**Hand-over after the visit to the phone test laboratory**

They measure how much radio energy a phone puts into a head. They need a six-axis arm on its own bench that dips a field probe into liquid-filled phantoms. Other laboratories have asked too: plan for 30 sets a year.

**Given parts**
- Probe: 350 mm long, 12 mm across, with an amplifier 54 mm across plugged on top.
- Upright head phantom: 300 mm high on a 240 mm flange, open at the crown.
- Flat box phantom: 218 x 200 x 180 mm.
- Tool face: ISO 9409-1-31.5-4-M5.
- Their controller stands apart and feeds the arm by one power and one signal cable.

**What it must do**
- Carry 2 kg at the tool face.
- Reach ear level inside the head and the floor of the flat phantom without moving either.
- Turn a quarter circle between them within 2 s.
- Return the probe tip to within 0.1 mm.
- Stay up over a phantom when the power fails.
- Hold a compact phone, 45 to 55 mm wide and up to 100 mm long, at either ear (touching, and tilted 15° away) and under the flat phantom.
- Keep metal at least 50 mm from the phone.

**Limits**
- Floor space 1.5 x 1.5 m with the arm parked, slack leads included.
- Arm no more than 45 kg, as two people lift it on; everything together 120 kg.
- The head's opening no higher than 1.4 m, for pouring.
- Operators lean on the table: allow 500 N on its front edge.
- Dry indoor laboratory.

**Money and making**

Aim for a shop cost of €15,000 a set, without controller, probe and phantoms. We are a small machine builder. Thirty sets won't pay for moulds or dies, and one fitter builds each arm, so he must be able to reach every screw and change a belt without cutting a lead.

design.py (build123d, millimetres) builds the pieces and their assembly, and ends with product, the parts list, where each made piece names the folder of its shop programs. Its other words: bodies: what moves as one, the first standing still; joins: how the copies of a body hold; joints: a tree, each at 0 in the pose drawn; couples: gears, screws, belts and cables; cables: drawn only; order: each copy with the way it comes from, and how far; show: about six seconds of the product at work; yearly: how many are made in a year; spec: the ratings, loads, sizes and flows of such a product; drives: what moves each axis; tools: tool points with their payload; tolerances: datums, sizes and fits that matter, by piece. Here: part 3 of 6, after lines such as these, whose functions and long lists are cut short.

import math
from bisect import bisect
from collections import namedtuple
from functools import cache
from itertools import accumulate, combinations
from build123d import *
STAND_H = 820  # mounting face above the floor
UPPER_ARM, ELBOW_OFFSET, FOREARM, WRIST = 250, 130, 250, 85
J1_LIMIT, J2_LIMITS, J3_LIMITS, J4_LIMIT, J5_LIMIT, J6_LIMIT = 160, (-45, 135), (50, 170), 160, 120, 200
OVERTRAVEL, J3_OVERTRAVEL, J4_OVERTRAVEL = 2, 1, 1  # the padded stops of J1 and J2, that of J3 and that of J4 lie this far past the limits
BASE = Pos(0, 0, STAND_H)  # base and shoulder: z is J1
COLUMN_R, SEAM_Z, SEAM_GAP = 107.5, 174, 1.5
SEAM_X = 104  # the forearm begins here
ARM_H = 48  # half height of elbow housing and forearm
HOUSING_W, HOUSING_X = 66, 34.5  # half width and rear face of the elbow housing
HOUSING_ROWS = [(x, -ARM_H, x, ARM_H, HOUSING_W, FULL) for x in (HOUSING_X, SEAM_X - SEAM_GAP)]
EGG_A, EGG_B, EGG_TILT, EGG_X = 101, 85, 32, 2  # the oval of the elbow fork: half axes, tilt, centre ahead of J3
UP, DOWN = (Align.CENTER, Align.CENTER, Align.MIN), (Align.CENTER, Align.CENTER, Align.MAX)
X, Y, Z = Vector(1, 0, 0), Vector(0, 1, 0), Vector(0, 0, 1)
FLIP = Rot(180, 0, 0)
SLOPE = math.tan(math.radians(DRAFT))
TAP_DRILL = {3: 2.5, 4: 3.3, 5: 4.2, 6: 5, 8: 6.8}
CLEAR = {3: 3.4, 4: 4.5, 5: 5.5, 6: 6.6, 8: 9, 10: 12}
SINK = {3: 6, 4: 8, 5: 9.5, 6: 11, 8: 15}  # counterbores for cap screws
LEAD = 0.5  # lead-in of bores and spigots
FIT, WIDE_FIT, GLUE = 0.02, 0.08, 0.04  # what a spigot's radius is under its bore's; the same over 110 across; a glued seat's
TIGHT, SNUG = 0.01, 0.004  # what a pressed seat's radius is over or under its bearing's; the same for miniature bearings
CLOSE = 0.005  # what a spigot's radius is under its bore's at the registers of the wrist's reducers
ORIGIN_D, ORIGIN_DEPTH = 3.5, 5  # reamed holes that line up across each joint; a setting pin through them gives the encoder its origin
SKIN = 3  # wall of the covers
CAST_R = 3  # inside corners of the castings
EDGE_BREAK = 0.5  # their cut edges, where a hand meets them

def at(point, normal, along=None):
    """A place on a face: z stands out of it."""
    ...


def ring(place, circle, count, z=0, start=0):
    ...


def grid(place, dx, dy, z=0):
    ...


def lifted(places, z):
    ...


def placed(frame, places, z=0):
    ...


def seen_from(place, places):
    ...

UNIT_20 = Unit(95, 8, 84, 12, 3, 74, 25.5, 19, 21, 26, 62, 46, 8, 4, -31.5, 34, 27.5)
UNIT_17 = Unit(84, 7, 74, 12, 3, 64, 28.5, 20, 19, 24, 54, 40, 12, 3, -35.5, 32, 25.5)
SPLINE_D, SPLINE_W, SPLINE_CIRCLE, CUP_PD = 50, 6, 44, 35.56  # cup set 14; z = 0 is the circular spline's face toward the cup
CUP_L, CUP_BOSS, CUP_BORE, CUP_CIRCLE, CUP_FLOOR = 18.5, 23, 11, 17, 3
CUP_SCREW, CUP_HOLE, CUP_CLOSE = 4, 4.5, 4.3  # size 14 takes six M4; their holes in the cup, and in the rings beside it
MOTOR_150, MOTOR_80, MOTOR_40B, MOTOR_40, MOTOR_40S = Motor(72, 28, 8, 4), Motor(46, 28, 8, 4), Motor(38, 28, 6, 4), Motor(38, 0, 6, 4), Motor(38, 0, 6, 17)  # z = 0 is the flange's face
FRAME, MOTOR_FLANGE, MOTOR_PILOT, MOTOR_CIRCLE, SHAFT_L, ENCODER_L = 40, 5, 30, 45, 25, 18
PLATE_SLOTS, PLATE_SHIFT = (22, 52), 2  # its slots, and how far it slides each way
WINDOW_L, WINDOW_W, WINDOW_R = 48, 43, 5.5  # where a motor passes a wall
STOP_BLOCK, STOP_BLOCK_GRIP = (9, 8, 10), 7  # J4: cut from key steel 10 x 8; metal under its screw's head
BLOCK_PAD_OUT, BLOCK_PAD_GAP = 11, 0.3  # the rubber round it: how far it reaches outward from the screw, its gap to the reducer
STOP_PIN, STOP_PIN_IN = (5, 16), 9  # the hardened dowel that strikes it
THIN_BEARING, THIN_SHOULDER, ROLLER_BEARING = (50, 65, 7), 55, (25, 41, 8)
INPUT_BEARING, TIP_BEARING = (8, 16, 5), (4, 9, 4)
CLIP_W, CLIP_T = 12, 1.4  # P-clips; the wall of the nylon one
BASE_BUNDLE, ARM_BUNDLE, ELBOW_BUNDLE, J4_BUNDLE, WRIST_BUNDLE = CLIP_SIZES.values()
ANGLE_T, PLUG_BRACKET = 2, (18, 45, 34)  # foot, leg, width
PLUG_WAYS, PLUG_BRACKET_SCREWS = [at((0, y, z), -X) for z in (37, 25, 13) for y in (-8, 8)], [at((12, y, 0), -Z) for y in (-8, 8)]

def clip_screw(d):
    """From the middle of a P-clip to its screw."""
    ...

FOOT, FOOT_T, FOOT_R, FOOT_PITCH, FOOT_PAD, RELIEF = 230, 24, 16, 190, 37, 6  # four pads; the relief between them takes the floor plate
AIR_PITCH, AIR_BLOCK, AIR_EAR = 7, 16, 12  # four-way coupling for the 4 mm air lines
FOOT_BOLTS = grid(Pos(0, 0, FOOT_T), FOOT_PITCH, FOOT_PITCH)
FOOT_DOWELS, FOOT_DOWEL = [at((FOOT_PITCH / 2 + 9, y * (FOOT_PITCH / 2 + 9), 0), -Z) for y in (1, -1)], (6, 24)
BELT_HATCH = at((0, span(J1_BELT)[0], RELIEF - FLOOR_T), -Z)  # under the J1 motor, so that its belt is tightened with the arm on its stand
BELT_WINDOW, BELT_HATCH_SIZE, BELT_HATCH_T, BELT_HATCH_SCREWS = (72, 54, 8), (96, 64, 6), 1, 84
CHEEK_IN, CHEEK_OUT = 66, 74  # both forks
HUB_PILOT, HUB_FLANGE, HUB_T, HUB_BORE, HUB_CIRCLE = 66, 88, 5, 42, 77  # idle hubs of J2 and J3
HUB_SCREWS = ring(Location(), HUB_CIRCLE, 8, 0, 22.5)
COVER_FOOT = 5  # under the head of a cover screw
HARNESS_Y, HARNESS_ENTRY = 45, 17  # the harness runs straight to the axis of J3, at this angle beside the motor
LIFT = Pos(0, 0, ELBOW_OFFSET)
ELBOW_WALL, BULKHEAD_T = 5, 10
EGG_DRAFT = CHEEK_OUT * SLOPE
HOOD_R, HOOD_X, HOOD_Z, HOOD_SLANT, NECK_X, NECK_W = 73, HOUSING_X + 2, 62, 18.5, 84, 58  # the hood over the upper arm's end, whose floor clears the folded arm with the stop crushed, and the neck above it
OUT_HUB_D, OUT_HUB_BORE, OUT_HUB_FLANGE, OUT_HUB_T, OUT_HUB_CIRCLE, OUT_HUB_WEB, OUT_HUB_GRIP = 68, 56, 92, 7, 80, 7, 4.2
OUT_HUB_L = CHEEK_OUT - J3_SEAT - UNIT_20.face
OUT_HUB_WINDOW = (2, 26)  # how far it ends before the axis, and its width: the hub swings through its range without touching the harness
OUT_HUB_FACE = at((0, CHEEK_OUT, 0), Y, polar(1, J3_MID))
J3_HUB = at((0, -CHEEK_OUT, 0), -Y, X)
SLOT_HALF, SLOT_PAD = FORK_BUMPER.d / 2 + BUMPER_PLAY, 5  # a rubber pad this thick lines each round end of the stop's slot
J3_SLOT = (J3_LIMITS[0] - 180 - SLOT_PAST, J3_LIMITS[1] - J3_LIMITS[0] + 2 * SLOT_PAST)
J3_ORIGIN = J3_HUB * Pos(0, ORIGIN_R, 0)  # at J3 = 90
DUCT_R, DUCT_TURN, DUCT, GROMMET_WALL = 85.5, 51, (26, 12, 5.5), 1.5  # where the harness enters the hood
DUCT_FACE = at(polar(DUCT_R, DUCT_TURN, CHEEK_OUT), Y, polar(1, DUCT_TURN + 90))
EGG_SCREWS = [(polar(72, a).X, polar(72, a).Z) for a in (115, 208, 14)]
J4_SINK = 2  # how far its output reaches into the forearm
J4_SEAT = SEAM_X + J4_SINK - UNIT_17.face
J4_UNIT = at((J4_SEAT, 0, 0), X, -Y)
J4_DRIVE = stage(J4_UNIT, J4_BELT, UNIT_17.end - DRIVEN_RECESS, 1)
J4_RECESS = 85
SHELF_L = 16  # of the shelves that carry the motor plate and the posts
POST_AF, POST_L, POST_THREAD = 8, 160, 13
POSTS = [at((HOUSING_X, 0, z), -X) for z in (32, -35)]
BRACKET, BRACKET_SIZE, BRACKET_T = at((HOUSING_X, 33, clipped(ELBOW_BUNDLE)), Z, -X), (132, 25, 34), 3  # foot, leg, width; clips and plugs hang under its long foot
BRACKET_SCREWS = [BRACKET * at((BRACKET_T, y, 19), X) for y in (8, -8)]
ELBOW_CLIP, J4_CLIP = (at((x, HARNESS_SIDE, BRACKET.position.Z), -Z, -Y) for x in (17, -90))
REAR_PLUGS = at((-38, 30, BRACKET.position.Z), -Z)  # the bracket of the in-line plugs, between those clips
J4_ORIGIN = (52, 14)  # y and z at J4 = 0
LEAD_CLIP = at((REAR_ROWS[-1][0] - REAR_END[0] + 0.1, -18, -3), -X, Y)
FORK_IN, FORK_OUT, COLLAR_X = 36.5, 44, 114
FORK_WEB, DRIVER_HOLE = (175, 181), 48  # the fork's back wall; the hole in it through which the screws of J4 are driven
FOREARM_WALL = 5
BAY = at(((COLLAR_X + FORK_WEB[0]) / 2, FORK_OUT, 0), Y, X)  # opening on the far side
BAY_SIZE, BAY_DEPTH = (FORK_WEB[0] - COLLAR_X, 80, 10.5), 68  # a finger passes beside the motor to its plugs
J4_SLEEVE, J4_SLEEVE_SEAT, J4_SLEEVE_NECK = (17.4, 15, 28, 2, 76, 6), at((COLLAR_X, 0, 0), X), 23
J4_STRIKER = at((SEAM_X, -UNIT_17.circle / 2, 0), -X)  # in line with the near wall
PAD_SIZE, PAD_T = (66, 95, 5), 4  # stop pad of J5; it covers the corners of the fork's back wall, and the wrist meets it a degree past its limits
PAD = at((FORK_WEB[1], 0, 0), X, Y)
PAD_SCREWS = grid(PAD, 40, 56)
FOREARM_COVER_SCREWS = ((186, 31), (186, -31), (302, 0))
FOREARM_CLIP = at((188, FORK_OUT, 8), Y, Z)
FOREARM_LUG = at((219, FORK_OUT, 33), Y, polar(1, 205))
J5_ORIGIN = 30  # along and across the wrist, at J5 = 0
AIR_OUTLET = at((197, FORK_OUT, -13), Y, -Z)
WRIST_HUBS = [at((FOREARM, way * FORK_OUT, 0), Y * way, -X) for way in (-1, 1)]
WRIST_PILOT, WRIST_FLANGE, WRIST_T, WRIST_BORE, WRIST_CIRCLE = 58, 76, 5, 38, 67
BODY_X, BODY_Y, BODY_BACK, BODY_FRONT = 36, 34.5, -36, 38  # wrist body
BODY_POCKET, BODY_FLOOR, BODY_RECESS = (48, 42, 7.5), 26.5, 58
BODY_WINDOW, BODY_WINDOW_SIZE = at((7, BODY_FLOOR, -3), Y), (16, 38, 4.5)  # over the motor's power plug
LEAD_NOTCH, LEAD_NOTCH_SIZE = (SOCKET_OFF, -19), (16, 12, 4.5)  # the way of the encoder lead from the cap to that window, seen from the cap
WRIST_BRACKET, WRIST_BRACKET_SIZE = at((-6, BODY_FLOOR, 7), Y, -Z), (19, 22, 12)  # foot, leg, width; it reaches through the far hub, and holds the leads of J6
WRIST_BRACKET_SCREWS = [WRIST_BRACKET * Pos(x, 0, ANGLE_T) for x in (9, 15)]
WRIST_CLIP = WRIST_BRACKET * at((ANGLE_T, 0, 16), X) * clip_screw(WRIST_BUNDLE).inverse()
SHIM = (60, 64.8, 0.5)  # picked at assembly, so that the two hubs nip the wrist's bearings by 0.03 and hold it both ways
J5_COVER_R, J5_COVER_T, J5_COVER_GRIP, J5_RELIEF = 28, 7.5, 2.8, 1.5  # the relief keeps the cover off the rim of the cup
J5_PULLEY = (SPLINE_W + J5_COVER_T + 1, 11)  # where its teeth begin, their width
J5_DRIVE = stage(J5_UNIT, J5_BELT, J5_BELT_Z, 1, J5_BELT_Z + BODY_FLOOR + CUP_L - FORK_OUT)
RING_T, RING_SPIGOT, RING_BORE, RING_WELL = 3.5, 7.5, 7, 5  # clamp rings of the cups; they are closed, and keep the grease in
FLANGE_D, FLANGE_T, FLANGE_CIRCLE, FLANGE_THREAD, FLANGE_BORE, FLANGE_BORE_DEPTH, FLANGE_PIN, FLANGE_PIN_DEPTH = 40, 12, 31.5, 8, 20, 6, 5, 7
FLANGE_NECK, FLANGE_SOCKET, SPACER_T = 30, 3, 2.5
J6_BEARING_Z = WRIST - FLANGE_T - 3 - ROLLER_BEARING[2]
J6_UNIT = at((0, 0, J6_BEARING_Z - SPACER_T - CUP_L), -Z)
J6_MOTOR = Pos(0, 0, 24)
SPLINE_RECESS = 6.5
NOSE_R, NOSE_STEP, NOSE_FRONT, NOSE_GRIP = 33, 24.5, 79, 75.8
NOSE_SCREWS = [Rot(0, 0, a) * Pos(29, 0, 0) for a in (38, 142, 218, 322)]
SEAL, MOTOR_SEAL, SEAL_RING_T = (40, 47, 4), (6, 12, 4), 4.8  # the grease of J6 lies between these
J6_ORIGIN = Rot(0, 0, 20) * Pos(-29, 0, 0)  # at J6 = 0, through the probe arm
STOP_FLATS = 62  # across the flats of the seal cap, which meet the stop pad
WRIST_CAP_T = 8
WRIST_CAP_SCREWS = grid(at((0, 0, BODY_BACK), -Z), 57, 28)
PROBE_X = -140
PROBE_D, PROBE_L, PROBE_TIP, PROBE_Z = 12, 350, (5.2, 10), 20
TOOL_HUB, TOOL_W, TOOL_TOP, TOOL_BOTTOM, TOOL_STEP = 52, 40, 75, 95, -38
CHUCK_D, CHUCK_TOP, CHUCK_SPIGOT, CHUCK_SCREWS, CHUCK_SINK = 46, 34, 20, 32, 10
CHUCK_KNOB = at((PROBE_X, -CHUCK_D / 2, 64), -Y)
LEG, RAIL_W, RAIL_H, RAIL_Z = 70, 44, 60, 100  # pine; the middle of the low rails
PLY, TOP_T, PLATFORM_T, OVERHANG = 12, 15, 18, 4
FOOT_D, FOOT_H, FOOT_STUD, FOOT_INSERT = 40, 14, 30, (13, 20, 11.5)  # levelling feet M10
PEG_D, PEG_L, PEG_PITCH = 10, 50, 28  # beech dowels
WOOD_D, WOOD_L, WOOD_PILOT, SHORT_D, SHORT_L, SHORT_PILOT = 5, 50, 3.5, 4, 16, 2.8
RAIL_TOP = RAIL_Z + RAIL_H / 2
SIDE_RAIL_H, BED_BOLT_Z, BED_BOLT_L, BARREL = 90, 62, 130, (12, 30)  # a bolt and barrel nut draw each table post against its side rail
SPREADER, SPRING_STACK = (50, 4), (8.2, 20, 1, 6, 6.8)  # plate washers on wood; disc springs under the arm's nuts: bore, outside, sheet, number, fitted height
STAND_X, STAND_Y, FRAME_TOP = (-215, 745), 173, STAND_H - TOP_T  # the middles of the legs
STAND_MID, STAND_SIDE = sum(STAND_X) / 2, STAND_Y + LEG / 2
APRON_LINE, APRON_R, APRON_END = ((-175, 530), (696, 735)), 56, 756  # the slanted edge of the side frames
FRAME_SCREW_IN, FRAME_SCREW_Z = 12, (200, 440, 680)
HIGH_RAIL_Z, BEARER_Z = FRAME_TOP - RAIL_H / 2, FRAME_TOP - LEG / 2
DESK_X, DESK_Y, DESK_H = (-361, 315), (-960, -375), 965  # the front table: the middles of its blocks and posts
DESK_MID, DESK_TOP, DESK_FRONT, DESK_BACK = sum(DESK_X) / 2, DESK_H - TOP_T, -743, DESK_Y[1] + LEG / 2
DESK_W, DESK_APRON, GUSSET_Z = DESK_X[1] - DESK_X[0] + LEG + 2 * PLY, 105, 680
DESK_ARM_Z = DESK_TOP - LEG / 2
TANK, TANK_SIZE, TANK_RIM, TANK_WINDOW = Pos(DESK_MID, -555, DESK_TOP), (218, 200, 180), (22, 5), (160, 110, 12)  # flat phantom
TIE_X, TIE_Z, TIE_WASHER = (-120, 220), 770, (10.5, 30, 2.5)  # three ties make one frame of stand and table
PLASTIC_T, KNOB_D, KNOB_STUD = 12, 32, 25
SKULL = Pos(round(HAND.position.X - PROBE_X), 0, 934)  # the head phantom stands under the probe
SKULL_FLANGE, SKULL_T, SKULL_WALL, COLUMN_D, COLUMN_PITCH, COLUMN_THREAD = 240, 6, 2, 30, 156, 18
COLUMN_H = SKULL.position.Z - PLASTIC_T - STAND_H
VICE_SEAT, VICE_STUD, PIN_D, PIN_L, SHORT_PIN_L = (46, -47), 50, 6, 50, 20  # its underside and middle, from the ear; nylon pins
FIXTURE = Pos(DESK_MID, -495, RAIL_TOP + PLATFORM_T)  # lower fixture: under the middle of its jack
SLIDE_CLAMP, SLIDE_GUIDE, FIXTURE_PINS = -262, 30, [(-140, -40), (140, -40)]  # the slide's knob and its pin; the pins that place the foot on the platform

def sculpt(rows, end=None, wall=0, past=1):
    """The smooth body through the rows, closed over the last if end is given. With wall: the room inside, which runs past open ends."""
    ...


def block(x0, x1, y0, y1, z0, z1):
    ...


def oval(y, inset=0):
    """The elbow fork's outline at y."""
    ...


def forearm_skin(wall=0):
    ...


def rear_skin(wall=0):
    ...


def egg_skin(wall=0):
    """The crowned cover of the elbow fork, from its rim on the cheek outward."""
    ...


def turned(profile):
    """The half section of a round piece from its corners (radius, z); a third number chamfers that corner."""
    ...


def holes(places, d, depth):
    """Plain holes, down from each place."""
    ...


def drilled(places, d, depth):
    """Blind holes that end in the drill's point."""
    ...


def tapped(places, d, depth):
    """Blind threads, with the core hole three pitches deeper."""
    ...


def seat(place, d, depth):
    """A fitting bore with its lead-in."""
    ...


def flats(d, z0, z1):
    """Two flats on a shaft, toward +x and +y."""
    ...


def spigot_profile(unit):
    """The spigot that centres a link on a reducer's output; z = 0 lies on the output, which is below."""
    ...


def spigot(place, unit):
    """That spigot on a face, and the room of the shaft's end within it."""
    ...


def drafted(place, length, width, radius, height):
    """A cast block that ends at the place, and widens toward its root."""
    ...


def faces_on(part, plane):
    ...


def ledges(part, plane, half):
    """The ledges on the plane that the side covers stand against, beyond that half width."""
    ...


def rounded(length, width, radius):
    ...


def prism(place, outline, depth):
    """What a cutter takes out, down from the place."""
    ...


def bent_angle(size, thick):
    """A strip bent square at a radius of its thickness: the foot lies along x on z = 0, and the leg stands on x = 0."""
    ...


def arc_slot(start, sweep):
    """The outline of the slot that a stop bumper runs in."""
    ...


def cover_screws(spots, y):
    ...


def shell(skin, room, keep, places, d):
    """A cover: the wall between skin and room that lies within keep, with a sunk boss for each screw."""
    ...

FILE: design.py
OUT_HUB_PROFILE = [(OUT_HUB_D / 2 - FIT, -OUT_HUB_L, LEAD), (OUT_HUB_D / 2 - FIT, 0), (OUT_HUB_FLANGE / 2, 0), (OUT_HUB_FLANGE / 2, OUT_HUB_T, LEAD), (OUT_HUB_BORE / 2, OUT_HUB_T, 2), (OUT_HUB_BORE / 2, OUT_HUB_WEB - OUT_HUB_L),
                   (UNIT_20.shaft / 2 + 0.5, OUT_HUB_WEB - OUT_HUB_L), *((r, z - OUT_HUB_L, *lead) for r, z, *lead in spigot_profile(UNIT_20))]


def make_output_hub():
    """Reaches from the elbow's far cheek to the J3 reducer; z = 0 lies on the cheek."""
    (start, wide), middle = OUT_HUB_WINDOW, HARNESS_Y - CHEEK_OUT
    with BuildPart() as hub:
        revolve(turned(OUT_HUB_PROFILE), Axis.Z)
        holes(ring(Location(), UNIT_20.out_circle, UNIT_20.out_count, OUT_HUB_WEB - OUT_HUB_L), CLEAR[4], OUT_HUB_WEB)
        with Locations(*ring(Location(), OUT_HUB_CIRCLE, 6, OUT_HUB_T, 30)):
            CounterBoreHole(CLEAR[4] / 2, SINK[4] / 2, OUT_HUB_T - OUT_HUB_GRIP, OUT_HUB_T)
        add(block(start, OUT_HUB_D, -OUT_HUB_D, OUT_HUB_D, middle - wide / 2, middle + wide / 2), mode=Mode.SUBTRACT)
    return hub.part


# ================================================================ elbow
def housing(x0, x1, wall=0):
    return LIFT * sculpt([(x, *HOUSING_ROWS[0][1:2], x, *HOUSING_ROWS[0][3:]) for x in (x0, x1)], wall=wall, past=0)


def elbow_body(stock=0):
    """The outside of the casting before its fork is cored, with stock on the faces that are machined."""
    with BuildPart() as body:
        for way in (1, -1):
            loft([Face(oval(0)), Face(oval(way * (CHEEK_OUT + stock), EGG_DRAFT + stock * SLOPE))], ruled=True)
            add(drafted(at(((HOOD_X + NECK_X) / 2 + 0.6, way * NECK_W, 84), Y * way), NECK_X - HOOD_X - 3.6, 64, 6, NECK_W))
    return body.part


def hood_floor(x):
    return HOOD_Z - (x - HOOD_X) * math.tan(math.radians(HOOD_SLANT))


def under_hood(rise=0):
    """All that lies between the cheeks below the hood's floor."""
    far = EGG_A + 10
    corners = [(HOOD_X, -EGG_A), (far, -EGG_A), (far, hood_floor(far) + rise), (HOOD_X, HOOD_Z + rise)]
    return Solid.extrude(Face(Wire.make_polygon([(x, -CHEEK_IN, z) for x, z in corners])), Y * 2 * CHEEK_IN)


def elbow_gap():
    """Between the cheeks, all but the hood."""
    with BuildPart() as gap:
        add(block(-EGG_A - 10, HOOD_X, -CHEEK_IN, CHEEK_IN, -EGG_A, EGG_A))
        add(under_hood())
        with Locations(at((0, 0, 0), Y)):
            Cylinder(HOOD_R, 2 * CHEEK_IN)
    return gap.part


def elbow_rooms(stock=0):
    """Behind the bulkhead and down into the hood; ahead of the bulkhead."""
    rear_x = J4_SEAT - BULKHEAD_T
    with BuildPart() as rear:
        add(housing(HOUSING_X - stock - 1, rear_x, ELBOW_WALL))
        for way, post in zip((1, -1), POSTS):  # shelves
            add(LIFT * block(0, HOUSING_X + SHELF_L, -HOUSING_W, -21, way * 21, way * ARM_H), mode=Mode.SUBTRACT)
            add(LIFT * block(0, HOUSING_X + SHELF_L, -22, 6, post.position.Z - way * 5.5, way * ARM_H), mode=Mode.SUBTRACT)
        add(LIFT * block(0, HOUSING_X + SHELF_L, BRACKET.position.Y - BRACKET_SIZE[2] / 2, HOUSING_W, 22, ARM_H), mode=Mode.SUBTRACT)
    with BuildPart() as well:
        extrude(Face(oval(-CHEEK_IN, ELBOW_WALL + 1)), amount=2 * CHEEK_IN, dir=Y)
        add(block(HOOD_X + ELBOW_WALL, EGG_A, -CHEEK_IN, CHEEK_IN, 0, EGG_A), mode=Mode.INTERSECT)
        add(block(HOUSING_X + SHELF_L + 1, rear_x - 1, ELBOW_WALL + 1 - NECK_W, NECK_W - ELBOW_WALL - 1, 50, ELBOW_OFFSET - 20))
        add(block(HOOD_X + ELBOW_WALL + 2, rear_x - 1, 24, NECK_W - ELBOW_WALL - 1, HOOD_Z, ELBOW_OFFSET - 20))  # the way of the harness
        add(under_hood(ELBOW_WALL), mode=Mode.SUBTRACT)
        holes([at((0, CHEEK_OUT, 0), Y)], 2 * (HOOD_R + ELBOW_WALL), 2 * CHEEK_OUT)
    return rear.part + well.part, housing(J4_SEAT + 1.5, SEAM_X + stock, ELBOW_WALL)


def make_elbow_block():
    wall = CHEEK_OUT - CHEEK_IN
    with BuildPart() as elbow:
        add(elbow_body())
        add(elbow_gap(), mode=Mode.SUBTRACT)
        add(housing(HOUSING_X, SEAM_X - SEAM_GAP))
        add(elbow_rooms(), mode=Mode.SUBTRACT)
        holes([LIFT * J4_UNIT * Pos(0, 0, 3)], J4_RECESS, 3)
        seat(LIFT * J4_UNIT, UNIT_17.body, BULKHEAD_T)
        holes(ring(LIFT * J4_UNIT, UNIT_17.circle, UNIT_17.count), 3, BULKHEAD_T)
        tapped([LIFT * p for p in grid(J4_DRIVE.plate * FLIP, *PLATE_SLOTS) + POSTS + lifted(BRACKET_SCREWS, -BRACKET_T)], 4, 10)
        holes([LIFT * at((J4_SEAT + 1.5, *J4_ORIGIN), X)], ORIGIN_D, BULKHEAD_T + 1.5)
        seat(OUT_HUB_FACE, OUT_HUB_D, wall)
        holes(ring(OUT_HUB_FACE, OUT_HUB_CIRCLE, 6, 0, 30), 4, wall)
        add(prism(DUCT_FACE, rounded(*DUCT), wall + 1), mode=Mode.SUBTRACT)
        seat(J3_HUB, HUB_PILOT, wall)
        holes(placed(J3_HUB, HUB_SCREWS), 4, wall)
        add(prism(J3_HUB, arc_slot(*J3_SLOT), wall), mode=Mode.SUBTRACT)
        holes([J3_ORIGIN], ORIGIN_D, wall)
        for y in (CHEEK_OUT, -CHEEK_OUT):
            holes(cover_screws(EGG_SCREWS, y), 3, wall)
    return elbow.part


@cache
def make_slot_pad():
    """Glued into an end of the slot; the bumper of J3 meets its hollow."""
    with BuildPart() as rubber:
        Cylinder(SLOT_HALF, CHEEK_OUT - CHEEK_IN, align=UP)
        holes([Pos(SLOT_PAD, 0, CHEEK_OUT)], 2 * SLOT_HALF, CHEEK_OUT)
        split(bisect_by=Plane.YZ.offset(-3), keep=Keep.BOTTOM)
    return rubber.part


def make_stop_block():
    """The fixed stop of J4."""
    high = STOP_BLOCK[2]
    with BuildPart() as stop:
        Box(*STOP_BLOCK, align=UP)
        with Locations(Pos(0, 0, high)):
            CounterBoreHole(CLEAR[3] / 2, SINK[3] / 2, high - STOP_BLOCK_GRIP, high)
    return stop.part


def make_block_pad():
    """Glued round the stop of J4, and pressed against it by the striker from either side."""
    (length, wide, high), r = STOP_BLOCK, UNIT_17.circle / 2
    across = 2 * r * math.sin(math.radians(180 - J4_LIMIT - J4_OVERTRAVEL)) - STOP_PIN[0]
    with BuildPart() as rubber:
        with BuildSketch():
            RectangleRounded(2 * BLOCK_PAD_OUT, across, 2)
            with Locations((-r, 0)):
                Circle(UNIT_17.body / 2 + BLOCK_PAD_GAP, mode=Mode.SUBTRACT)
            with Locations((-length / 2, 0)):
                Rectangle(2 * length, wide, mode=Mode.SUBTRACT)
        extrude(amount=high)
    return rubber.part


@cache
def make_near_elbow_cover():
    return shell(egg_skin(), egg_skin(SKIN), block(-200, 200, -CHEEK_IN, -200, -200, 200), cover_screws(EGG_SCREWS, -CHEEK_OUT), 3)


def make_far_elbow_cover():
    return mirror(make_near_elbow_cover(), Plane.XZ)


POST_ENDS = lifted(POSTS, POST_L)
LEAD_SCREW = LEAD_CLIP * clip_screw(4)


def make_rear_cover():
    with BuildPart() as bosses:
        with Locations(*POST_ENDS):
            Cylinder(SINK[4] / 2 + 2.4, 60, align=UP)
        with Locations(LEAD_SCREW * Pos(0, 0, 1)):
            Cylinder(5, 13, align=DOWN)
    with BuildPart() as cover:
        add(rear_skin())
        add(rear_skin(SKIN) - bosses.part, mode=Mode.SUBTRACT)
        with Locations(LEAD_CLIP * Pos(5, 0, 0)):
            Box(22, CLIP_W, 2.5, align=DOWN)  # seat of the clip
        holes(lifted(POST_ENDS, 60 + COVER_FOOT), SINK[4] + 0.5, 60)
        holes(lifted(POST_ENDS, COVER_FOOT), CLEAR[4] + 0.2, COVER_FOOT)
        holes([LEAD_SCREW], 5, 9)
    return cover.part


@cache
def make_cover_post():
    with BuildPart() as post:
        with BuildSketch():
            RegularPolygon(POST_AF / 2, 6, major_radius=False)
        extrude(amount=POST_L)
        tapped([FLIP, Pos(0, 0, POST_L)], 4, POST_THREAD)
    return post.part


def make_harness_bracket():
    """Holds the harness on each side of its plugs, so that the twist of J4 stays in the loop beyond it."""
    with BuildPart() as bracket:
        add(bent_angle(BRACKET_SIZE, BRACKET_T))
        holes(seen_from(BRACKET, BRACKET_SCREWS), CLEAR[4], BRACKET_T)
        holes(seen_from(BRACKET, [ELBOW_CLIP * clip_screw(ELBOW_BUNDLE), J4_CLIP * clip_screw(J4_BUNDLE)]), 4, BRACKET_T)
        holes(seen_from(BRACKET, placed(REAR_PLUGS, PLUG_BRACKET_SCREWS, BRACKET_T)), CLEAR[3], BRACKET_T)
    return bracket.part


# ================================================================ forearm
J4_FACE = at((SEAM_X, 0, 0), -X, -Y)

def forearm_rooms():
    """The motor's bay; the fork, with the hole between them."""
    with BuildPart() as bay:
        add(prism(at(((COLLAR_X + 2.5 + FORK_WEB[0]) / 2, FORK_IN, 0), Y), rounded(FORK_WEB[0] - COLLAR_X - 2.5, 2 * (ARM_H - FOREARM_WALL - 2), 8), 2 * FORK_IN))
        fillet(bay.faces().filter_by(Plane.XZ).edges(), CAST_R)
    with BuildPart() as fork:
        add(block(FORK_WEB[1], FOREARM + 95, -FORK_IN, FORK_IN, -ARM_H - 15, ARM_H + 15))
        fillet(fork.edges().filter_by(Axis.Z).group_by(Axis.X)[0], CAST_R)
        with Locations(PAD):
            Cylinder(DRIVER_HOLE / 2, FORK_WEB[1] - FORK_WEB[0] + 1, align=DOWN)
    return bay.part, fork.part


def make_forearm():
    wall = FORK_OUT - FORK_IN
    with BuildPart() as forearm:
        add(forearm_skin())
        for way in (1, -1):  # the sides are faced up to the collar
            add(block(COLLAR_X, 400, way * FORK_OUT, way * 100, -100, 100), mode=Mode.SUBTRACT)
        chamfer(ledges(forearm.part, Plane.YZ.offset(COLLAR_X), FORK_OUT).edges().filter_by(GeomType.BSPLINE), EDGE_BREAK)
        chamfer(faces_on(forearm.part, Plane(J4_FACE)).edges(), EDGE_BREAK)
        add(forearm_rooms(), mode=Mode.SUBTRACT)
        add(prism(BAY, rounded(*BAY_SIZE), BAY_DEPTH), mode=Mode.SUBTRACT)
        holes([J4_FACE], UNIT_17.body + 2, J4_SINK)
        spigot(J4_FACE * Pos(0, 0, -J4_SINK), UNIT_17)
        holes([J4_FACE], J4_SLEEVE_NECK, COLLAR_X - SEAM_X)
        holes(ring(J4_FACE, UNIT_17.out_circle, UNIT_17.out_count), CLEAR[3], COLLAR_X - SEAM_X)
        holes([J4_STRIKER], STOP_PIN[0] - 2 * TIGHT, STOP_PIN_IN)
        holes([at((SEAM_X, *J4_ORIGIN), -X)], ORIGIN_D, ORIGIN_DEPTH)
        holes([at((FOREARM + J5_ORIGIN, FORK_OUT, -J5_ORIGIN), Y)], ORIGIN_D, wall)
        add(prism(J5_DRIVE.motor, rounded(WINDOW_L - 3, WINDOW_W, WINDOW_R), wall + CAST_R), mode=Mode.SUBTRACT)
        holes(grid(J5_DRIVE.motor, *PLATE_SLOTS) + [FOREARM_CLIP * clip_screw(WRIST_BUNDLE), FOREARM_LUG], 4, wall)
        holes(PAD_SCREWS, 3, FORK_WEB[1] - FORK_WEB[0])
        holes([AIR_OUTLET * Pos(AIR_EAR, 0, 0)], 3, wall)
        for hub in WRIST_HUBS:
            seat(hub, WRIST_PILOT, wall)
            holes(ring(hub, WRIST_CIRCLE, 6, 0, 30) + cover_screws(FOREARM_COVER_SCREWS, hub.position.Y), 3, wall)
    return forearm.part


@cache
def make_forearm_cover():
    return shell(forearm_skin(), forearm_skin(SKIN), block(COLLAR_X + 0.5, 400, FORK_OUT, 100, -100, 100), cover_screws(FOREARM_COVER_SCREWS, FORK_OUT), 3)


def make_stop_pad():
    """Shuts the fork's back wall, and stops the wrist both ways."""
    with BuildPart() as sheet:
        extrude(Face(rounded(*PAD_SIZE)), amount=PAD_T, dir=Z)
        holes([PAD.inverse() * p for p in lifted(PAD_SCREWS, PAD_T)], CLEAR[3], PAD_T)
    return sheet.part


# ================================================================ wrist
HUB_SEAT = BODY_FLOOR + CUP_L - FORK_OUT  # the circular spline's face
HUB_BEARING = BODY_Y - FORK_OUT
WRIST_HUB_PROFILE = [(THIN_BEARING[0] / 2, HUB_BEARING - THIN_BEARING[2], LEAD), (THIN_BEARING[0] / 2, HUB_BEARING), (THIN_SHOULDER / 2, HUB_BEARING), (THIN_SHOULDER / 2, FORK_IN - FORK_OUT), (WRIST_PILOT / 2 - CLOSE, FORK_IN - FORK_OUT, LEAD),
                     (WRIST_PILOT / 2 - CLOSE, 0), (WRIST_FLANGE / 2, 0), (WRIST_FLANGE / 2, WRIST_T, LEAD), (SPLINE_D / 2, WRIST_T, LEAD), (SPLINE_D / 2, HUB_SEAT), (WRIST_BORE / 2, HUB_SEAT), (WRIST_BORE / 2, HUB_BEARING - THIN_BEARING[2], LEAD)]


@cache
def make_wrist_hub():
    """One carries the J5 reducer, the other lets the leads of J6 through; z = 0 lies on the cheek."""
    with BuildPart() as hub:
        revolve(turned(WRIST_HUB_PROFILE), Axis.Z)
        holes(ring(Location(), WRIST_CIRCLE, 6, WRIST_T, 30), CLEAR[3], WRIST_T)
        tapped(ring(Location(), SPLINE_CIRCLE, 6, HUB_SEAT), 3, 9)
    return hub.part


INPUT_TOP = J5_RELIEF + INPUT_BEARING[2]
INPUT_COVER_PROFILE = [(J5_COVER_R, -1.5), (J5_COVER_R, J5_COVER_T, LEAD), (INPUT_BEARING[1] / 2 - 1.2, J5_COVER_T), (INPUT_BEARING[1] / 2 - 1.2, INPUT_TOP), (INPUT_BEARING[1] / 2 - SNUG, INPUT_TOP), (INPUT_BEARING[1] / 2 - SNUG, J5_RELIEF, LEAD),
                       (WRIST_BORE / 2, J5_RELIEF), (WRIST_BORE / 2, 0), (SPLINE_D / 2, 0), (SPLINE_D / 2, -1.5, 0.3)]


def make_input_cover():
    with BuildPart() as cover:
        revolve(turned(INPUT_COVER_PROFILE), Axis.Z)
        with Locations(*ring(Location(), SPLINE_CIRCLE, 6, J5_COVER_T)):
            CounterBoreHole(CLEAR[3] / 2, SINK[3] / 2, J5_COVER_T - J5_COVER_GRIP, J5_COVER_T)
    return cover.part


RING_Z = CUP_FLOOR - CUP_L
TIP_Z = RING_Z + RING_T - TIP_BEARING[2]


def pulley_shaft_profile():
    (z, wide), pulley = J5_PULLEY, INPUT_BEARING[0] / 2 - TIGHT
    tip, wave, top = TIP_Z + TIP_BEARING[2], MOTOR_40.shaft / 2, SPLINE_W + INPUT_TOP
    return [(0, TIP_Z), (TIP_BEARING[0] / 2, TIP_Z, 0.3), (TIP_BEARING[0] / 2, tip), (wave, tip, 0.3), (wave, SPLINE_W - 0.3), (INPUT_BEARING[0] / 2 + SNUG, SPLINE_W - 0.3, 0.3), (INPUT_BEARING[0] / 2 + SNUG, top), (5, top), (5, z),
            (pulley, z), (pulley, z + wide, 0.3), (0, z + wide)]


SHAFT_FLATS = [(MOTOR_40.shaft, TIP_Z, -0.3), (INPUT_BEARING[0], sum(J5_PULLEY), J5_PULLEY[0] + 3)]  # for the wave generator and the pulley: diameter, from its end, to


def make_pulley_shaft():
    with BuildPart() as shaft:
        revolve(turned(pulley_shaft_profile()), Axis.Z)
        for size in SHAFT_FLATS:
            flats(*size)
    return shaft.part


RING_PROFILE = [(0, -RING_SPIGOT), (CUP_BORE / 2 - CLOSE, -RING_SPIGOT, LEAD), (CUP_BORE / 2 - CLOSE, 0), (CUP_BOSS / 2 + 0.5, 0), (CUP_BOSS / 2 + 0.5, RING_T, 0.3), (TIP_BEARING[1] / 2 - SNUG, RING_T, 0.3),
                (TIP_BEARING[1] / 2 - SNUG, RING_T - TIP_BEARING[2]), (RING_BORE / 2, RING_T - TIP_BEARING[2]), (RING_BORE / 2, RING_T - RING_WELL), (0, RING_T - RING_WELL)]


@cache
def make_clamp_ring():
    """Its six class 12.9 screws, at 4 kN each, hold 30 N m by friction."""
    with BuildPart() as clamp:
        revolve(turned(RING_PROFILE), Axis.Z)
        holes(ring(Location(), CUP_CIRCLE, 6, RING_T), CUP_CLOSE, RING_T)
    return clamp.part


SEAL_RING_PROFILE = [(MOTOR_PILOT / 2 + 2 * TIGHT, -SEAL_RING_T, 0.3), (MOTOR_PILOT / 2 + 2 * TIGHT, 0), (MOTOR_SEAL[1] / 2, 0, 0.3), (MOTOR_SEAL[1] / 2, -MOTOR_SEAL[2]), (4.5, -MOTOR_SEAL[2]), (4.5, -SEAL_RING_T)]
SEAL_RING = Pos(0, 0, BODY_FRONT - SPLINE_RECESS)


def make_seal_ring():
    """Shuts the J6 motor's register, and carries the seal on its shaft."""
    with BuildPart() as holder:
        revolve(turned(SEAL_RING_PROFILE), Axis.Z)
    return holder.part


BODY_SIDES = [at((0, way * BODY_Y, 0), Y * way) for way in (-1, 1)]
BODY_NOSE, BODY_TAIL = Pos(0, 0, BODY_FRONT), at((0, 0, BODY_BACK), -Z)
BODY_R, NOTCH_DEPTH = 3, 20


def make_wrist_body():
    near, far = BODY_SIDES
    with BuildPart() as body:
        add(prism(at((0, BODY_Y, (BODY_FRONT + BODY_BACK) / 2), Y), rounded(2 * BODY_X, BODY_FRONT - BODY_BACK, BODY_R), 2 * BODY_Y))
        add(prism(BODY_TAIL, rounded(*BODY_POCKET), J6_MOTOR.position.Z - BODY_BACK), mode=Mode.SUBTRACT)
        seat(BODY_NOSE, SPLINE_D, SPLINE_RECESS)
        holes([BODY_NOSE], MOTOR_PILOT, BODY_FRONT - J6_MOTOR.position.Z)
        holes(ring(BODY_NOSE, MOTOR_CIRCLE, 4, 0, 45), 3, BODY_FRONT - J6_MOTOR.position.Z)
        tapped(lifted(NOSE_SCREWS, BODY_FRONT) + WRIST_CAP_SCREWS, 3, 9)
        seat(near, THIN_BEARING[1] - 2 * TIGHT, THIN_BEARING[2])
        holes([near], THIN_BEARING[1] - 4.5, BODY_Y - BODY_FLOOR)
        holes([near], CUP_BORE, BODY_Y - BODY_POCKET[1] / 2)
        holes(ring(near, CUP_CIRCLE, 6), CUP_SCREW, BODY_Y - BODY_POCKET[1] / 2)
        seat(far, THIN_BEARING[1], THIN_BEARING[2] + SHIM[2])
        holes([at((J5_ORIGIN, BODY_Y, J5_ORIGIN), Y)], ORIGIN_D, ORIGIN_DEPTH)
        holes([far], BODY_RECESS, BODY_Y - BODY_FLOOR)
        add(prism(BODY_WINDOW, rounded(*BODY_WINDOW_SIZE), BODY_FLOOR - BODY_POCKET[1] / 2), mode=Mode.SUBTRACT)
        add(prism(BODY_TAIL * Pos(LEAD_NOTCH), rounded(*LEAD_NOTCH_SIZE), NOTCH_DEPTH), mode=Mode.SUBTRACT)
        holes(lifted(WRIST_BRACKET_SCREWS, -ANGLE_T), 3, BODY_FLOOR - BODY_POCKET[1] / 2)
    return body.part


def make_wrist_bracket():
    """Turns with the wrist, so that J5 works the coil of the leads and not their plugs."""
    with BuildPart() as bracket:
        add(bent_angle(WRIST_BRACKET_SIZE, ANGLE_T))
        holes(seen_from(WRIST_BRACKET, WRIST_BRACKET_SCREWS), CLEAR[3], ANGLE_T)
        holes(seen_from(WRIST_BRACKET, [WRIST_CLIP * clip_screw(WRIST_BUNDLE)]), 4, ANGLE_T)
    return bracket.part


def make_wrist_cap():
    with BuildPart() as cap:
        loft([Face(Pos(0, 0, z) * rounded(2 * (BODY_X - 1 - inset), 2 * (BODY_Y - inset / 2), 4 + inset)) for z, inset in ((0, 0), (2, 0), (5.5, 1), (WRIST_CAP_T, 2.5))], ruled=True)
        for outline in (rounded(*BODY_POCKET), Pos(LEAD_NOTCH) * rounded(*LEAD_NOTCH_SIZE)):
            extrude(Face(outline), amount=WRIST_CAP_T - SKIN, dir=Z, mode=Mode.SUBTRACT)
        places = [BODY_TAIL.inverse() * p for p in lifted(WRIST_CAP_SCREWS, WRIST_CAP_T)]
        holes(places, SINK[3] + 0.5, WRIST_CAP_T - COVER_FOOT)
        holes(places, CLEAR[3] + 0.2, WRIST_CAP_T)
    return cap.part


J6_SEAT, J6_TOP = J6_UNIT.position.Z, J6_BEARING_Z + ROLLER_BEARING[2]
NOSE_PROFILE = [(NOSE_R, BODY_FRONT, LEAD), (NOSE_R, J6_TOP - 2.5, 0.3), (NOSE_STEP - FIT, J6_TOP - 2.5), (NOSE_STEP - FIT, J6_TOP - 0.2, LEAD), (ROLLER_BEARING[1] / 2, J6_TOP - 0.2, LEAD), (ROLLER_BEARING[1] / 2, J6_BEARING_Z),
                (WRIST_BORE / 2, J6_BEARING_Z), (WRIST_BORE / 2, J6_SEAT), (SPLINE_D / 2, J6_SEAT), (SPLINE_D / 2, BODY_FRONT, LEAD)]


def make_nose():
    """Housing of the J6 reducer and bearing."""
    with BuildPart() as nose:
        revolve(turned(NOSE_PROFILE), Axis.Z)
        holes(lifted(NOSE_SCREWS, J6_TOP), CLEAR[3], J6_TOP - BODY_FRONT)
        tapped(ring(J6_UNIT, SPLINE_CIRCLE, 6), 3, 8)
    return nose.part


SEAL_CAP_PROFILE = [(NOSE_R, J6_TOP - 2.3, 0.3), (NOSE_R, NOSE_FRONT, LEAD), (SEAL[1] / 2, NOSE_FRONT, LEAD), (SEAL[1] / 2, NOSE_FRONT - SEAL[2]), (FLANGE_D / 2 + 1, NOSE_FRONT - SEAL[2]), (FLANGE_D / 2 + 1, J6_TOP + 2.5),
                    (17.5, J6_TOP + 2.5), (17.5, J6_TOP), (NOSE_STEP, J6_TOP), (NOSE_STEP, J6_TOP - 2.3, 0.3)]


def make_seal_cap():
    with BuildPart() as cap:
        revolve(turned(SEAL_CAP_PROFILE), Axis.Z)
        Box(STOP_FLATS, 3 * NOSE_R, WRIST, align=UP, mode=Mode.INTERSECT)
        with Locations(*lifted(NOSE_SCREWS, NOSE_FRONT)):
            CounterBoreHole(CLEAR[3] / 2, SINK[3] / 2, NOSE_FRONT - NOSE_GRIP, NOSE_FRONT - J6_TOP + 3)
        holes([J6_ORIGIN * Pos(0, 0, NOSE_FRONT)], ORIGIN_D, ORIGIN_DEPTH)
    return cap.part


FLANGE_BACK = J6_BEARING_Z + 0.05 - WRIST  # faced to the measured bearing, so that the spacer nips its inner ring
FLANGE_PROFILE = [(ROLLER_BEARING[0] / 2, FLANGE_BACK, LEAD), (ROLLER_BEARING[0] / 2, J6_TOP - WRIST), (FLANGE_NECK / 2, J6_TOP - WRIST), (FLANGE_NECK / 2, -FLANGE_T), (FLANGE_D / 2 - 0.01, -FLANGE_T, 1), (FLANGE_D / 2 - 0.01, 0, LEAD),
                  (FLANGE_BORE / 2, 0, LEAD), (FLANGE_BORE / 2, -FLANGE_BORE_DEPTH), (0, -FLANGE_BORE_DEPTH), (0, FLANGE_BACK + FLANGE_SOCKET), (CUP_BORE / 2, FLANGE_BACK + FLANGE_SOCKET), (CUP_BORE / 2, FLANGE_BACK, 0.3)]
FLANGE_SCREWS, FLANGE_DOWEL = ring(Location(), FLANGE_CIRCLE, 4, 0, 45), Pos(FLANGE_CIRCLE / 2, 0, 0)


def make_tool_flange():
    with BuildPart() as flange:
        revolve(turned(FLANGE_PROFILE), Axis.Z)
        holes(FLANGE_SCREWS, 5, FLANGE_THREAD)
        holes(FLANGE_SCREWS, TAP_DRILL[5], FLANGE_THREAD + 1.5)
        holes([FLANGE_DOWEL], FLANGE_PIN, FLANGE_PIN_DEPTH)
        tapped(ring(Pos(0, 0, FLANGE_BACK) * FLIP, CUP_CIRCLE, 6), CUP_SCREW, 8)
    return flange.part


SPACER_PROFILE = [(FLANGE_NECK / 2, 0), (FLANGE_NECK / 2, SPACER_T), (CUP_BORE / 2, SPACER_T), (CUP_BORE / 2, 0, 0.3)]


def make_spacer():
    """Clamps the inner ring of the J6 bearing."""
    with BuildPart() as spacer:
        revolve(turned(SPACER_PROFILE), Axis.Z)
        holes(ring(Location(), CUP_CIRCLE, 6, SPACER_T), CUP_CLOSE, SPACER_T)
    return spacer.part


# ================================================================ tool
TOOL_FACE = WRIST - 3
CHUCK_HOLES = ring(Pos(PROBE_X, 0, TOOL_BOTTOM), CHUCK_SCREWS, 2)


def tool_outline():
    with BuildSketch() as outline:
        Rectangle(-PROBE_X, TOOL_W, align=(Align.MAX, Align.CENTER))
        with Locations((0, 0), (PROBE_X, 0)):
            Circle(TOOL_HUB / 2)
        fillet(outline.vertices().filter_by(lambda v: abs(abs(v.Y) - TOOL_W / 2) < 0.01), 12)
    return outline.sketch


def make_probe_arm():
    with BuildPart() as arm:
        extrude(Pos(0, 0, TOOL_TOP) * tool_outline(), amount=TOOL_BOTTOM - TOOL_TOP, dir=Z)
        add(block(TOOL_STEP, TOOL_HUB, -TOOL_HUB, TOOL_HUB, TOOL_TOP, TOOL_FACE), mode=Mode.SUBTRACT)
        seat(Pos(0, 0, TOOL_FACE) * FLIP, FLANGE_D + 0.06, WRIST - TOOL_FACE)
        holes(lifted(FLANGE_SCREWS, TOOL_BOTTOM), CLEAR[5], TOOL_BOTTOM - WRIST)
        holes([FLANGE_DOWEL * Pos(0, 0, WRIST) * FLIP], FLANGE_PIN + 0.1, 5.5)
        holes([J6_ORIGIN * Pos(0, 0, TOOL_BOTTOM)], ORIGIN_D, TOOL_BOTTOM - TOOL_FACE)
        seat(Pos(PROBE_X, 0, TOOL_TOP) * FLIP, CHUCK_SPIGOT, TOOL_BOTTOM - TOOL_TOP)
        with Locations(*CHUCK_HOLES):
            CounterBoreHole(CLEAR[4] / 2, SINK[4] / 2, CHUCK_SINK, TOOL_BOTTOM - TOOL_TOP)
    return arm.part


CHUCK_PROFILE = [(12, CHUCK_TOP), (CHUCK_D / 2, CHUCK_TOP + 14), (CHUCK_D / 2, TOOL_TOP, LEAD), (CHUCK_SPIGOT / 2 - 0.04, TOOL_TOP), (CHUCK_SPIGOT / 2 - 0.04, TOOL_BOTTOM, LEAD), (PROBE_D / 2, TOOL_BOTTOM), (PROBE_D / 2, CHUCK_TOP, LEAD)]


def make_probe_holder():
    with BuildPart() as holder:
        revolve(turned(CHUCK_PROFILE), Axis.Z)
        tapped(ring(Pos(0, 0, TOOL_TOP), CHUCK_SCREWS, 2), 4, 12)
        holes([Pos(-PROBE_X, 0, 0) * CHUCK_KNOB], 5, CHUCK_D / 2)
    return holder.part


# ================================================================ bench
def peg_pair(point, way):
    """Two dowels, one over the other, in a joint that faces that way."""
    return [at(Vector(point) + Z * rise * PEG_PITCH / 2, way) for rise in (1, -1)]


def rail_pegs(xs, ys, heights):
    """The dowels of the rails that run along x and along y between four legs."""
    along = [peg for y in ys for x, way in zip(xs, (1, -1)) for peg in peg_pair((x + way * LEG / 2, y, RAIL_Z), X)]
    across = [peg for y, way in zip(ys, (1, -1)) for z in heights for x in xs for peg in peg_pair((x, y + way * LEG / 2, z), Y)]
    return along + across


STAND_CORNERS = [(x, y) for y in (-STAND_Y, STAND_Y) for x in STAND_X]
DESK_CORNERS = [(x, y) for y in DESK_Y for x in DESK_X]
FEET = [at((x, y, FOOT_H), -Z) for x, y in STAND_CORNERS + DESK_CORNERS]
STAND_PEGS = rail_pegs(STAND_X, (-STAND_Y, STAND_Y), (RAIL_Z, HIGH_RAIL_Z))
DESK_PEGS = rail_pegs(DESK_X, DESK_Y, (RAIL_Z,)) + [peg for x in DESK_X for peg in peg_pair((x, DESK_Y[1] - LEG / 2, DESK_ARM_Z), Y)]
TOP_PEGS = [peg for y in (-STAND_Y, STAND_Y) for x, way in zip(STAND_X, (1, -1)) for peg in peg_pair((x + way * LEG / 2, y, BEARER_Z), X)]
BEARER_PEGS = [peg for side_y in (-1, 1) for side_x in (-1, 1) for peg in peg_pair((side_x * FOOT_PITCH / 2, side_y * (STAND_Y - LEG / 2), BEARER_Z), Y)]
FRAME_SPOTS = [(x + way * FRAME_SCREW_IN, z) for x, way in zip(STAND_X, (1, -1)) for z in FRAME_SCREW_Z] + [(x, BEARER_Z) for x in (-50, 50, 230, 560)]
FRAME_SCREWS = [at((x, way * (STAND_SIDE + PLY), z), Y * way) for way in (-1, 1) for x, z in FRAME_SPOTS]
SHELF_SCREWS = grid(Pos(STAND_MID, 0, RAIL_TOP + PLY), 720, 2 * STAND_Y)
STAND_TOP_SCREWS = [Pos(x, y, STAND_H) for y in (-STAND_Y, STAND_Y) for x in (-130, 0, 130, 400, 660)]
PLATFORM_SCREWS = grid(Pos(DESK_MID, sum(DESK_Y) / 2, RAIL_TOP + PLATFORM_T), DESK_X[1] - DESK_X[0], 400)
GUSSET_SPOTS = ((DESK_FRONT + 70, DESK_ARM_Z), (DESK_Y[1] - 130, DESK_ARM_Z), (DESK_Y[1], GUSSET_Z + 40), (DESK_Y[1], GUSSET_Z + 150))
GUSSET_SCREWS = [at((DESK_MID + way * DESK_W / 2, y, z), X * way) for way in (-1, 1) for y, z in GUSSET_SPOTS]
APRON_SCREWS = [at((x + off, y, DESK_ARM_Z), way) for y, way in ((DESK_FRONT - PLY, -Y), (DESK_BACK + PLY, Y)) for x in DESK_X for off in (-18, 18)]
DESK_TOP_SCREWS = [Pos(x, y, DESK_H) for x in DESK_X for y in (DESK_FRONT + 100, DESK_Y[1] - 100)]
WOOD_SCREWS = FRAME_SCREWS + SHELF_SCREWS + STAND_TOP_SCREWS + PLATFORM_SCREWS + GUSSET_SCREWS + APRON_SCREWS + DESK_TOP_SCREWS
TANK_SCREWS = grid(TANK * FLIP, TANK_SIZE[0] + TANK_RIM[0], TANK_SIZE[1] - 40, TANK_RIM[1])
ARM_BOLTS = [BASE * bolt for bolt in FOOT_BOLTS]
UNDER_BEARERS = [bolt * FLIP for bolt in lifted(ARM_BOLTS, -FOOT_T - TOP_T - LEG)]
COLUMNS = grid(SKULL, COLUMN_PITCH, COLUMN_PITCH, -PLASTIC_T - COLUMN_H)
TIE_SPOTS = [(x, RAIL_Z, RAIL_W / 2, -STAND_Y - RAIL_W / 2, RAIL_W) for x in TIE_X] + [(DESK_X[1], TIE_Z, LEG / 2, -STAND_SIDE - PLY, PLY + LEG)]
TIE_INSERTS = [at((x, DESK_Y[1] + half, z), Y) for x, z, half, _, _ in TIE_SPOTS]  # in the table
TIE_ENDS, TIE_BOLTS = ([at((x, y + through * wall, z), Y) for x, z, _, y, wall in TIE_SPOTS] for through in (0, 1))  # outside and inside the stand
BED_BOLTS = [at((x, DESK_BACK, BED_BOLT_Z), Y) for x in DESK_X]
BED_REACH = BED_BOLT_L - SPREADER[1] - 4  # from the post's back to the middle of the barrel nut
BARRELS = [at((x, DESK_BACK - BED_REACH, BED_BOLT_Z), X) for x in DESK_X]


def timber(place, length, width=LEG, height=LEG):
    """A length of planed pine along x from the place, drilled for the dowels, screws, bolts and feet that reach it."""
    near = lambda places, reach=WOOD_L: [p for p in seen_from(place, places) if -reach < p.position.X < length + reach and max(abs(p.position.Y), abs(p.position.Z)) < LEG / 2 + reach]
    with BuildPart() as wood:
        Box(length, width, height, align=(Align.MIN, Align.CENTER, Align.CENTER))
        for places, d, depth in (([peg * way for peg in near(STAND_PEGS + DESK_PEGS + TOP_PEGS + BEARER_PEGS) for way in (Location(), FLIP)], PEG_D, PEG_L / 2 + 1), (near(WOOD_SCREWS), WOOD_PILOT, WOOD_L + 2),
                                 (near(FEET + TIE_INSERTS, 1), FOOT_INSERT[2], FOOT_STUD + 3), (near(ARM_BOLTS), CLEAR[8], 2 * LEG), (near(TIE_BOLTS, 1), CLEAR[10], 3 * LEG),
                                 (near(BED_BOLTS, LEG + 1), CLEAR[8], BED_REACH), (lifted(near(BARRELS, 1), RAIL_W / 2), BARREL[0], RAIL_W + 1)):
            if places:
                drilled(places, d, depth)
    return wood.part


def panel(place, outline, thick, screws):
    """A plywood board on z = 0, countersunk for its screws."""
    with BuildPart() as board:
        extrude(outline, amount=thick, dir=Z)
        with Locations(*seen_from(place, screws)):
            CounterSinkHole(WOOD_D / 2 + 0.25, WOOD_D + 0.25, counter_sink_angle=90)
    return board.part


def upright(x, y, turn=0):
    return Pos(x, y, FOOT_H) * Rot(0, 0, turn) * Rot(0, -90, 0)


def across(x, y, z):
    return Pos(x, y, z) * Rot(0, 0, 90)


STAND_LEGS = [upright(x, y, 180 * (y > 0)) for x, y in STAND_CORNERS]
LONG_RAILS = [Pos(STAND_X[0] + LEG / 2, y, RAIL_Z) for y in (-STAND_Y, STAND_Y)]
CROSS_RAILS = [across(x, LEG / 2 - STAND_Y, z) for z in (RAIL_Z, HIGH_RAIL_Z) for x in STAND_X]
TOP_RAILS = [Pos(STAND_X[0] + LEG / 2, y, BEARER_Z) for y in (-STAND_Y, STAND_Y)]
BEARERS = [across(way * FOOT_PITCH / 2, LEG / 2 - STAND_Y, BEARER_Z) for way in (-1, 1)]
SIDE_FRAMES = [at((0, way * STAND_SIDE, 0), Y * way, X * -way) for way in (-1, 1)]
SHELF, STAND_TOP = Pos(STAND_MID, 0, RAIL_TOP), Pos(STAND_MID, 0, FRAME_TOP)


@cache
def make_left_stand_leg():
    return timber(STAND_LEGS[0], FRAME_TOP - FOOT_H)


@cache
def make_right_stand_leg():
    return mirror(make_left_stand_leg(), Plane.XY)


def make_near_long_rail():
    return timber(LONG_RAILS[0], STAND_X[1] - STAND_X[0] - LEG, RAIL_W, RAIL_H)


def make_far_long_rail():
    return timber(LONG_RAILS[1], STAND_X[1] - STAND_X[0] - LEG, RAIL_W, RAIL_H)


@cache
def make_cross_rail():
    return timber(CROSS_RAILS[0], 2 * STAND_Y - LEG, RAIL_W, RAIL_H)


def make_near_top_rail():
    return timber(TOP_RAILS[0], STAND_X[1] - STAND_X[0] - LEG)


def make_far_top_rail():
    return timber(TOP_RAILS[1], STAND_X[1] - STAND_X[0] - LEG)


@cache
def make_bearer():
    """Lies under the arm's foot and takes its bolts; it is dowelled and glued between the top rails."""
    return timber(BEARERS[0], 2 * STAND_Y - LEG)


@cache
def side_frame():
    (x0, z0), (x1, z1), left, low = *APRON_LINE, STAND_X[0] - LEG / 2, RAIL_TOP + PLY + 1
    with BuildSketch() as outline:
        Polygon((left, low), (x0, low), (x0, z0), (x1, z1), (x1, low), (APRON_END, low), (APRON_END, FRAME_TOP), (left, FRAME_TOP), align=None)
        fillet(outline.vertices().filter_by_position(Axis.Y, z0, z1), APRON_R)
    return panel(SIDE_FRAMES[0], outline.sketch, PLY, FRAME_SCREWS[:len(FRAME_SPOTS)])


def make_near_side_frame():
    with BuildPart() as frame:
        add(side_frame())
        holes(seen_from(SIDE_FRAMES[0], TIE_BOLTS[-1:]), CLEAR[10], PLY + LEG)
    return frame.part


def make_far_side_frame():
    return mirror(side_frame(), Plane.YZ)


def make_shelf():
    return panel(SHELF, Face(rounded(STAND_X[1] - STAND_X[0] - LEG - 2, 2 * STAND_SIDE, 3)), PLY, SHELF_SCREWS)


def make_stand_top():
    with BuildPart() as top:
        add(panel(STAND_TOP, Face(rounded(STAND_X[1] - STAND_X[0] + LEG + 2 * OVERHANG, 2 * (STAND_SIDE + PLY + OVERHANG), 6)), TOP_T, STAND_TOP_SCREWS))
        holes(seen_from(STAND_TOP, ARM_BOLTS), CLEAR[8], FOOT_T + TOP_T)
        holes(seen_from(STAND_TOP, COLUMNS), CLEAR[6], TOP_T)
        holes(seen_from(STAND_TOP, [BASE * place * FLIP for place in FOOT_DOWELS]), FOOT_DOWEL[0] - 0.1, TOP_T)
        add(prism(STAND_TOP.inverse() * BASE * Pos(0, BELT_HATCH.position.Y), rounded(*(size + 6 for size in BELT_HATCH_SIZE)), TOP_T), mode=Mode.SUBTRACT)
    return top.part


DESK_LEGS = [upright(x, y) for x, y in DESK_CORNERS]
CORNER_BLOCKS = [DESK_LEGS[0], upright(*DESK_CORNERS[1], 90)]
FRONT_RAILS = [Pos(DESK_X[0] + LEG / 2, y, RAIL_Z) for y in DESK_Y]
SIDE_RAILS = [across(x, DESK_Y[0] + LEG / 2, RAIL_TOP - SIDE_RAIL_H / 2) for x in DESK_X]
DESK_ARMS = [across(x, DESK_FRONT, DESK_ARM_Z) for x in DESK_X]
GUSSETS = [at((DESK_MID + way * (DESK_W / 2 - PLY), 0, 0), X * way, Y * way) for way in (-1, 1)]
APRONS = [at((DESK_MID, y, DESK_TOP - DESK_APRON / 2), Y * way, X * -way) for y, way in ((DESK_FRONT, -1), (DESK_BACK, 1))]
TIES = [across(*insert.position) for insert in TIE_INSERTS]
PLATFORM, DESK = Pos(DESK_MID, sum(DESK_Y) / 2, RAIL_TOP), Pos(DESK_MID, (DESK_FRONT + DESK_BACK) / 2, DESK_TOP)


@cache
def make_corner_block():
    return timber(CORNER_BLOCKS[0], RAIL_TOP - FOOT_H)


def make_left_table_post():
    return timber(DESK_LEGS[2], DESK_TOP - FOOT_H)


def make_right_table_post():
    return timber(DESK_LEGS[3], DESK_TOP - FOOT_H)


def make_front_rail():
    return timber(FRONT_RAILS[0], DESK_X[1] - DESK_X[0] - LEG, RAIL_W, RAIL_H)


def make_rear_rail():
    return timber(FRONT_RAILS[1], DESK_X[1] - DESK_X[0] - LEG, RAIL_W, RAIL_H)


def tie(n):
    """Keeps the flat phantom in its place before the arm; the table's weight steadies the stand through it."""
    with BuildPart() as wood:
        Box((TIE_ENDS[n].position - TIE_INSERTS[n].position).length, RAIL_W, RAIL_W, align=(Align.MIN, Align.CENTER, Align.CENTER))
        holes(seen_from(TIES[n], TIE_ENDS[n:n + 1]), CLEAR[10], 3 * LEG)
    return wood.part


@cache
def make_low_tie():
    return tie(0)


def make_high_tie():
    return tie(2)


@cache
def make_side_rail():
    return timber(SIDE_RAILS[0], DESK_Y[1] - DESK_Y[0] - LEG, RAIL_W, SIDE_RAIL_H)


@cache
def make_left_table_bracket():
    return timber(DESK_ARMS[0], DESK_Y[1] - LEG / 2 - DESK_FRONT)


def make_right_table_bracket():
    return mirror(make_left_table_bracket(), Plane.XZ)


@cache
def make_right_gusset():
    low, post = DESK_TOP - DESK_APRON, DESK_Y[1] - LEG / 2
    with BuildSketch() as outline:
        Polygon((DESK_FRONT, DESK_TOP), (DESK_FRONT, low), (post - 70, low), (post, GUSSET_Z), (DESK_BACK, GUSSET_Z), (DESK_BACK, DESK_TOP), align=None)
        fillet(outline.vertices().filter_by_position(Axis.X, post - 71, post - 69), APRON_R)
    return panel(GUSSETS[1], outline.sketch, PLY, GUSSET_SCREWS[len(GUSSET_SPOTS):])


def make_left_gusset():
    return mirror(make_right_gusset(), Plane.YZ)


@cache
def make_apron():
    return panel(APRONS[0], Face.make_rect(DESK_W, DESK_APRON), PLY, APRON_SCREWS[:4])

def make_platform():
    deep, wide = DESK_Y[1] - DESK_Y[0] + LEG + 2 * OVERHANG, DESK_W + OVERHANG
    with BuildSketch() as outline:
        RectangleRounded(wide, deep, 6)
        with Locations(*[(way * wide / 2, deep / 2) for way in (-1, 1)]):  # notches for the posts
            RectangleRounded(wide - DESK_X[1] + DESK_X[0] + LEG + 4, 2 * (LEG + OVERHANG + 2), 5.5, mode=Mode.SUBTRACT)
    with BuildPart() as platform:
        add(panel(PLATFORM, outline.sketch, PLATFORM_T, PLATFORM_SCREWS))
        holes(seen_from(PLATFORM, [FIXTURE * Pos(*spot) for spot in FIXTURE_PINS]), PIN_D + 0.3, PLATFORM_T)
    return platform.part


def make_table_top():
    with BuildPart() as top:
        add(panel(DESK, Face(rounded(DESK_W + 2 * OVERHANG, DESK_BACK - DESK_FRONT + 2 * (PLY + OVERHANG), 6)), TOP_T, DESK_TOP_SCREWS))
        add(prism(DESK.inverse() * TANK * Pos(0, 0, TOP_T), rounded(*TANK_WINDOW), TOP_T), mode=Mode.SUBTRACT)
        drilled(seen_from(DESK, TANK_SCREWS), SHORT_PILOT, SHORT_L + 1)
    return top.part
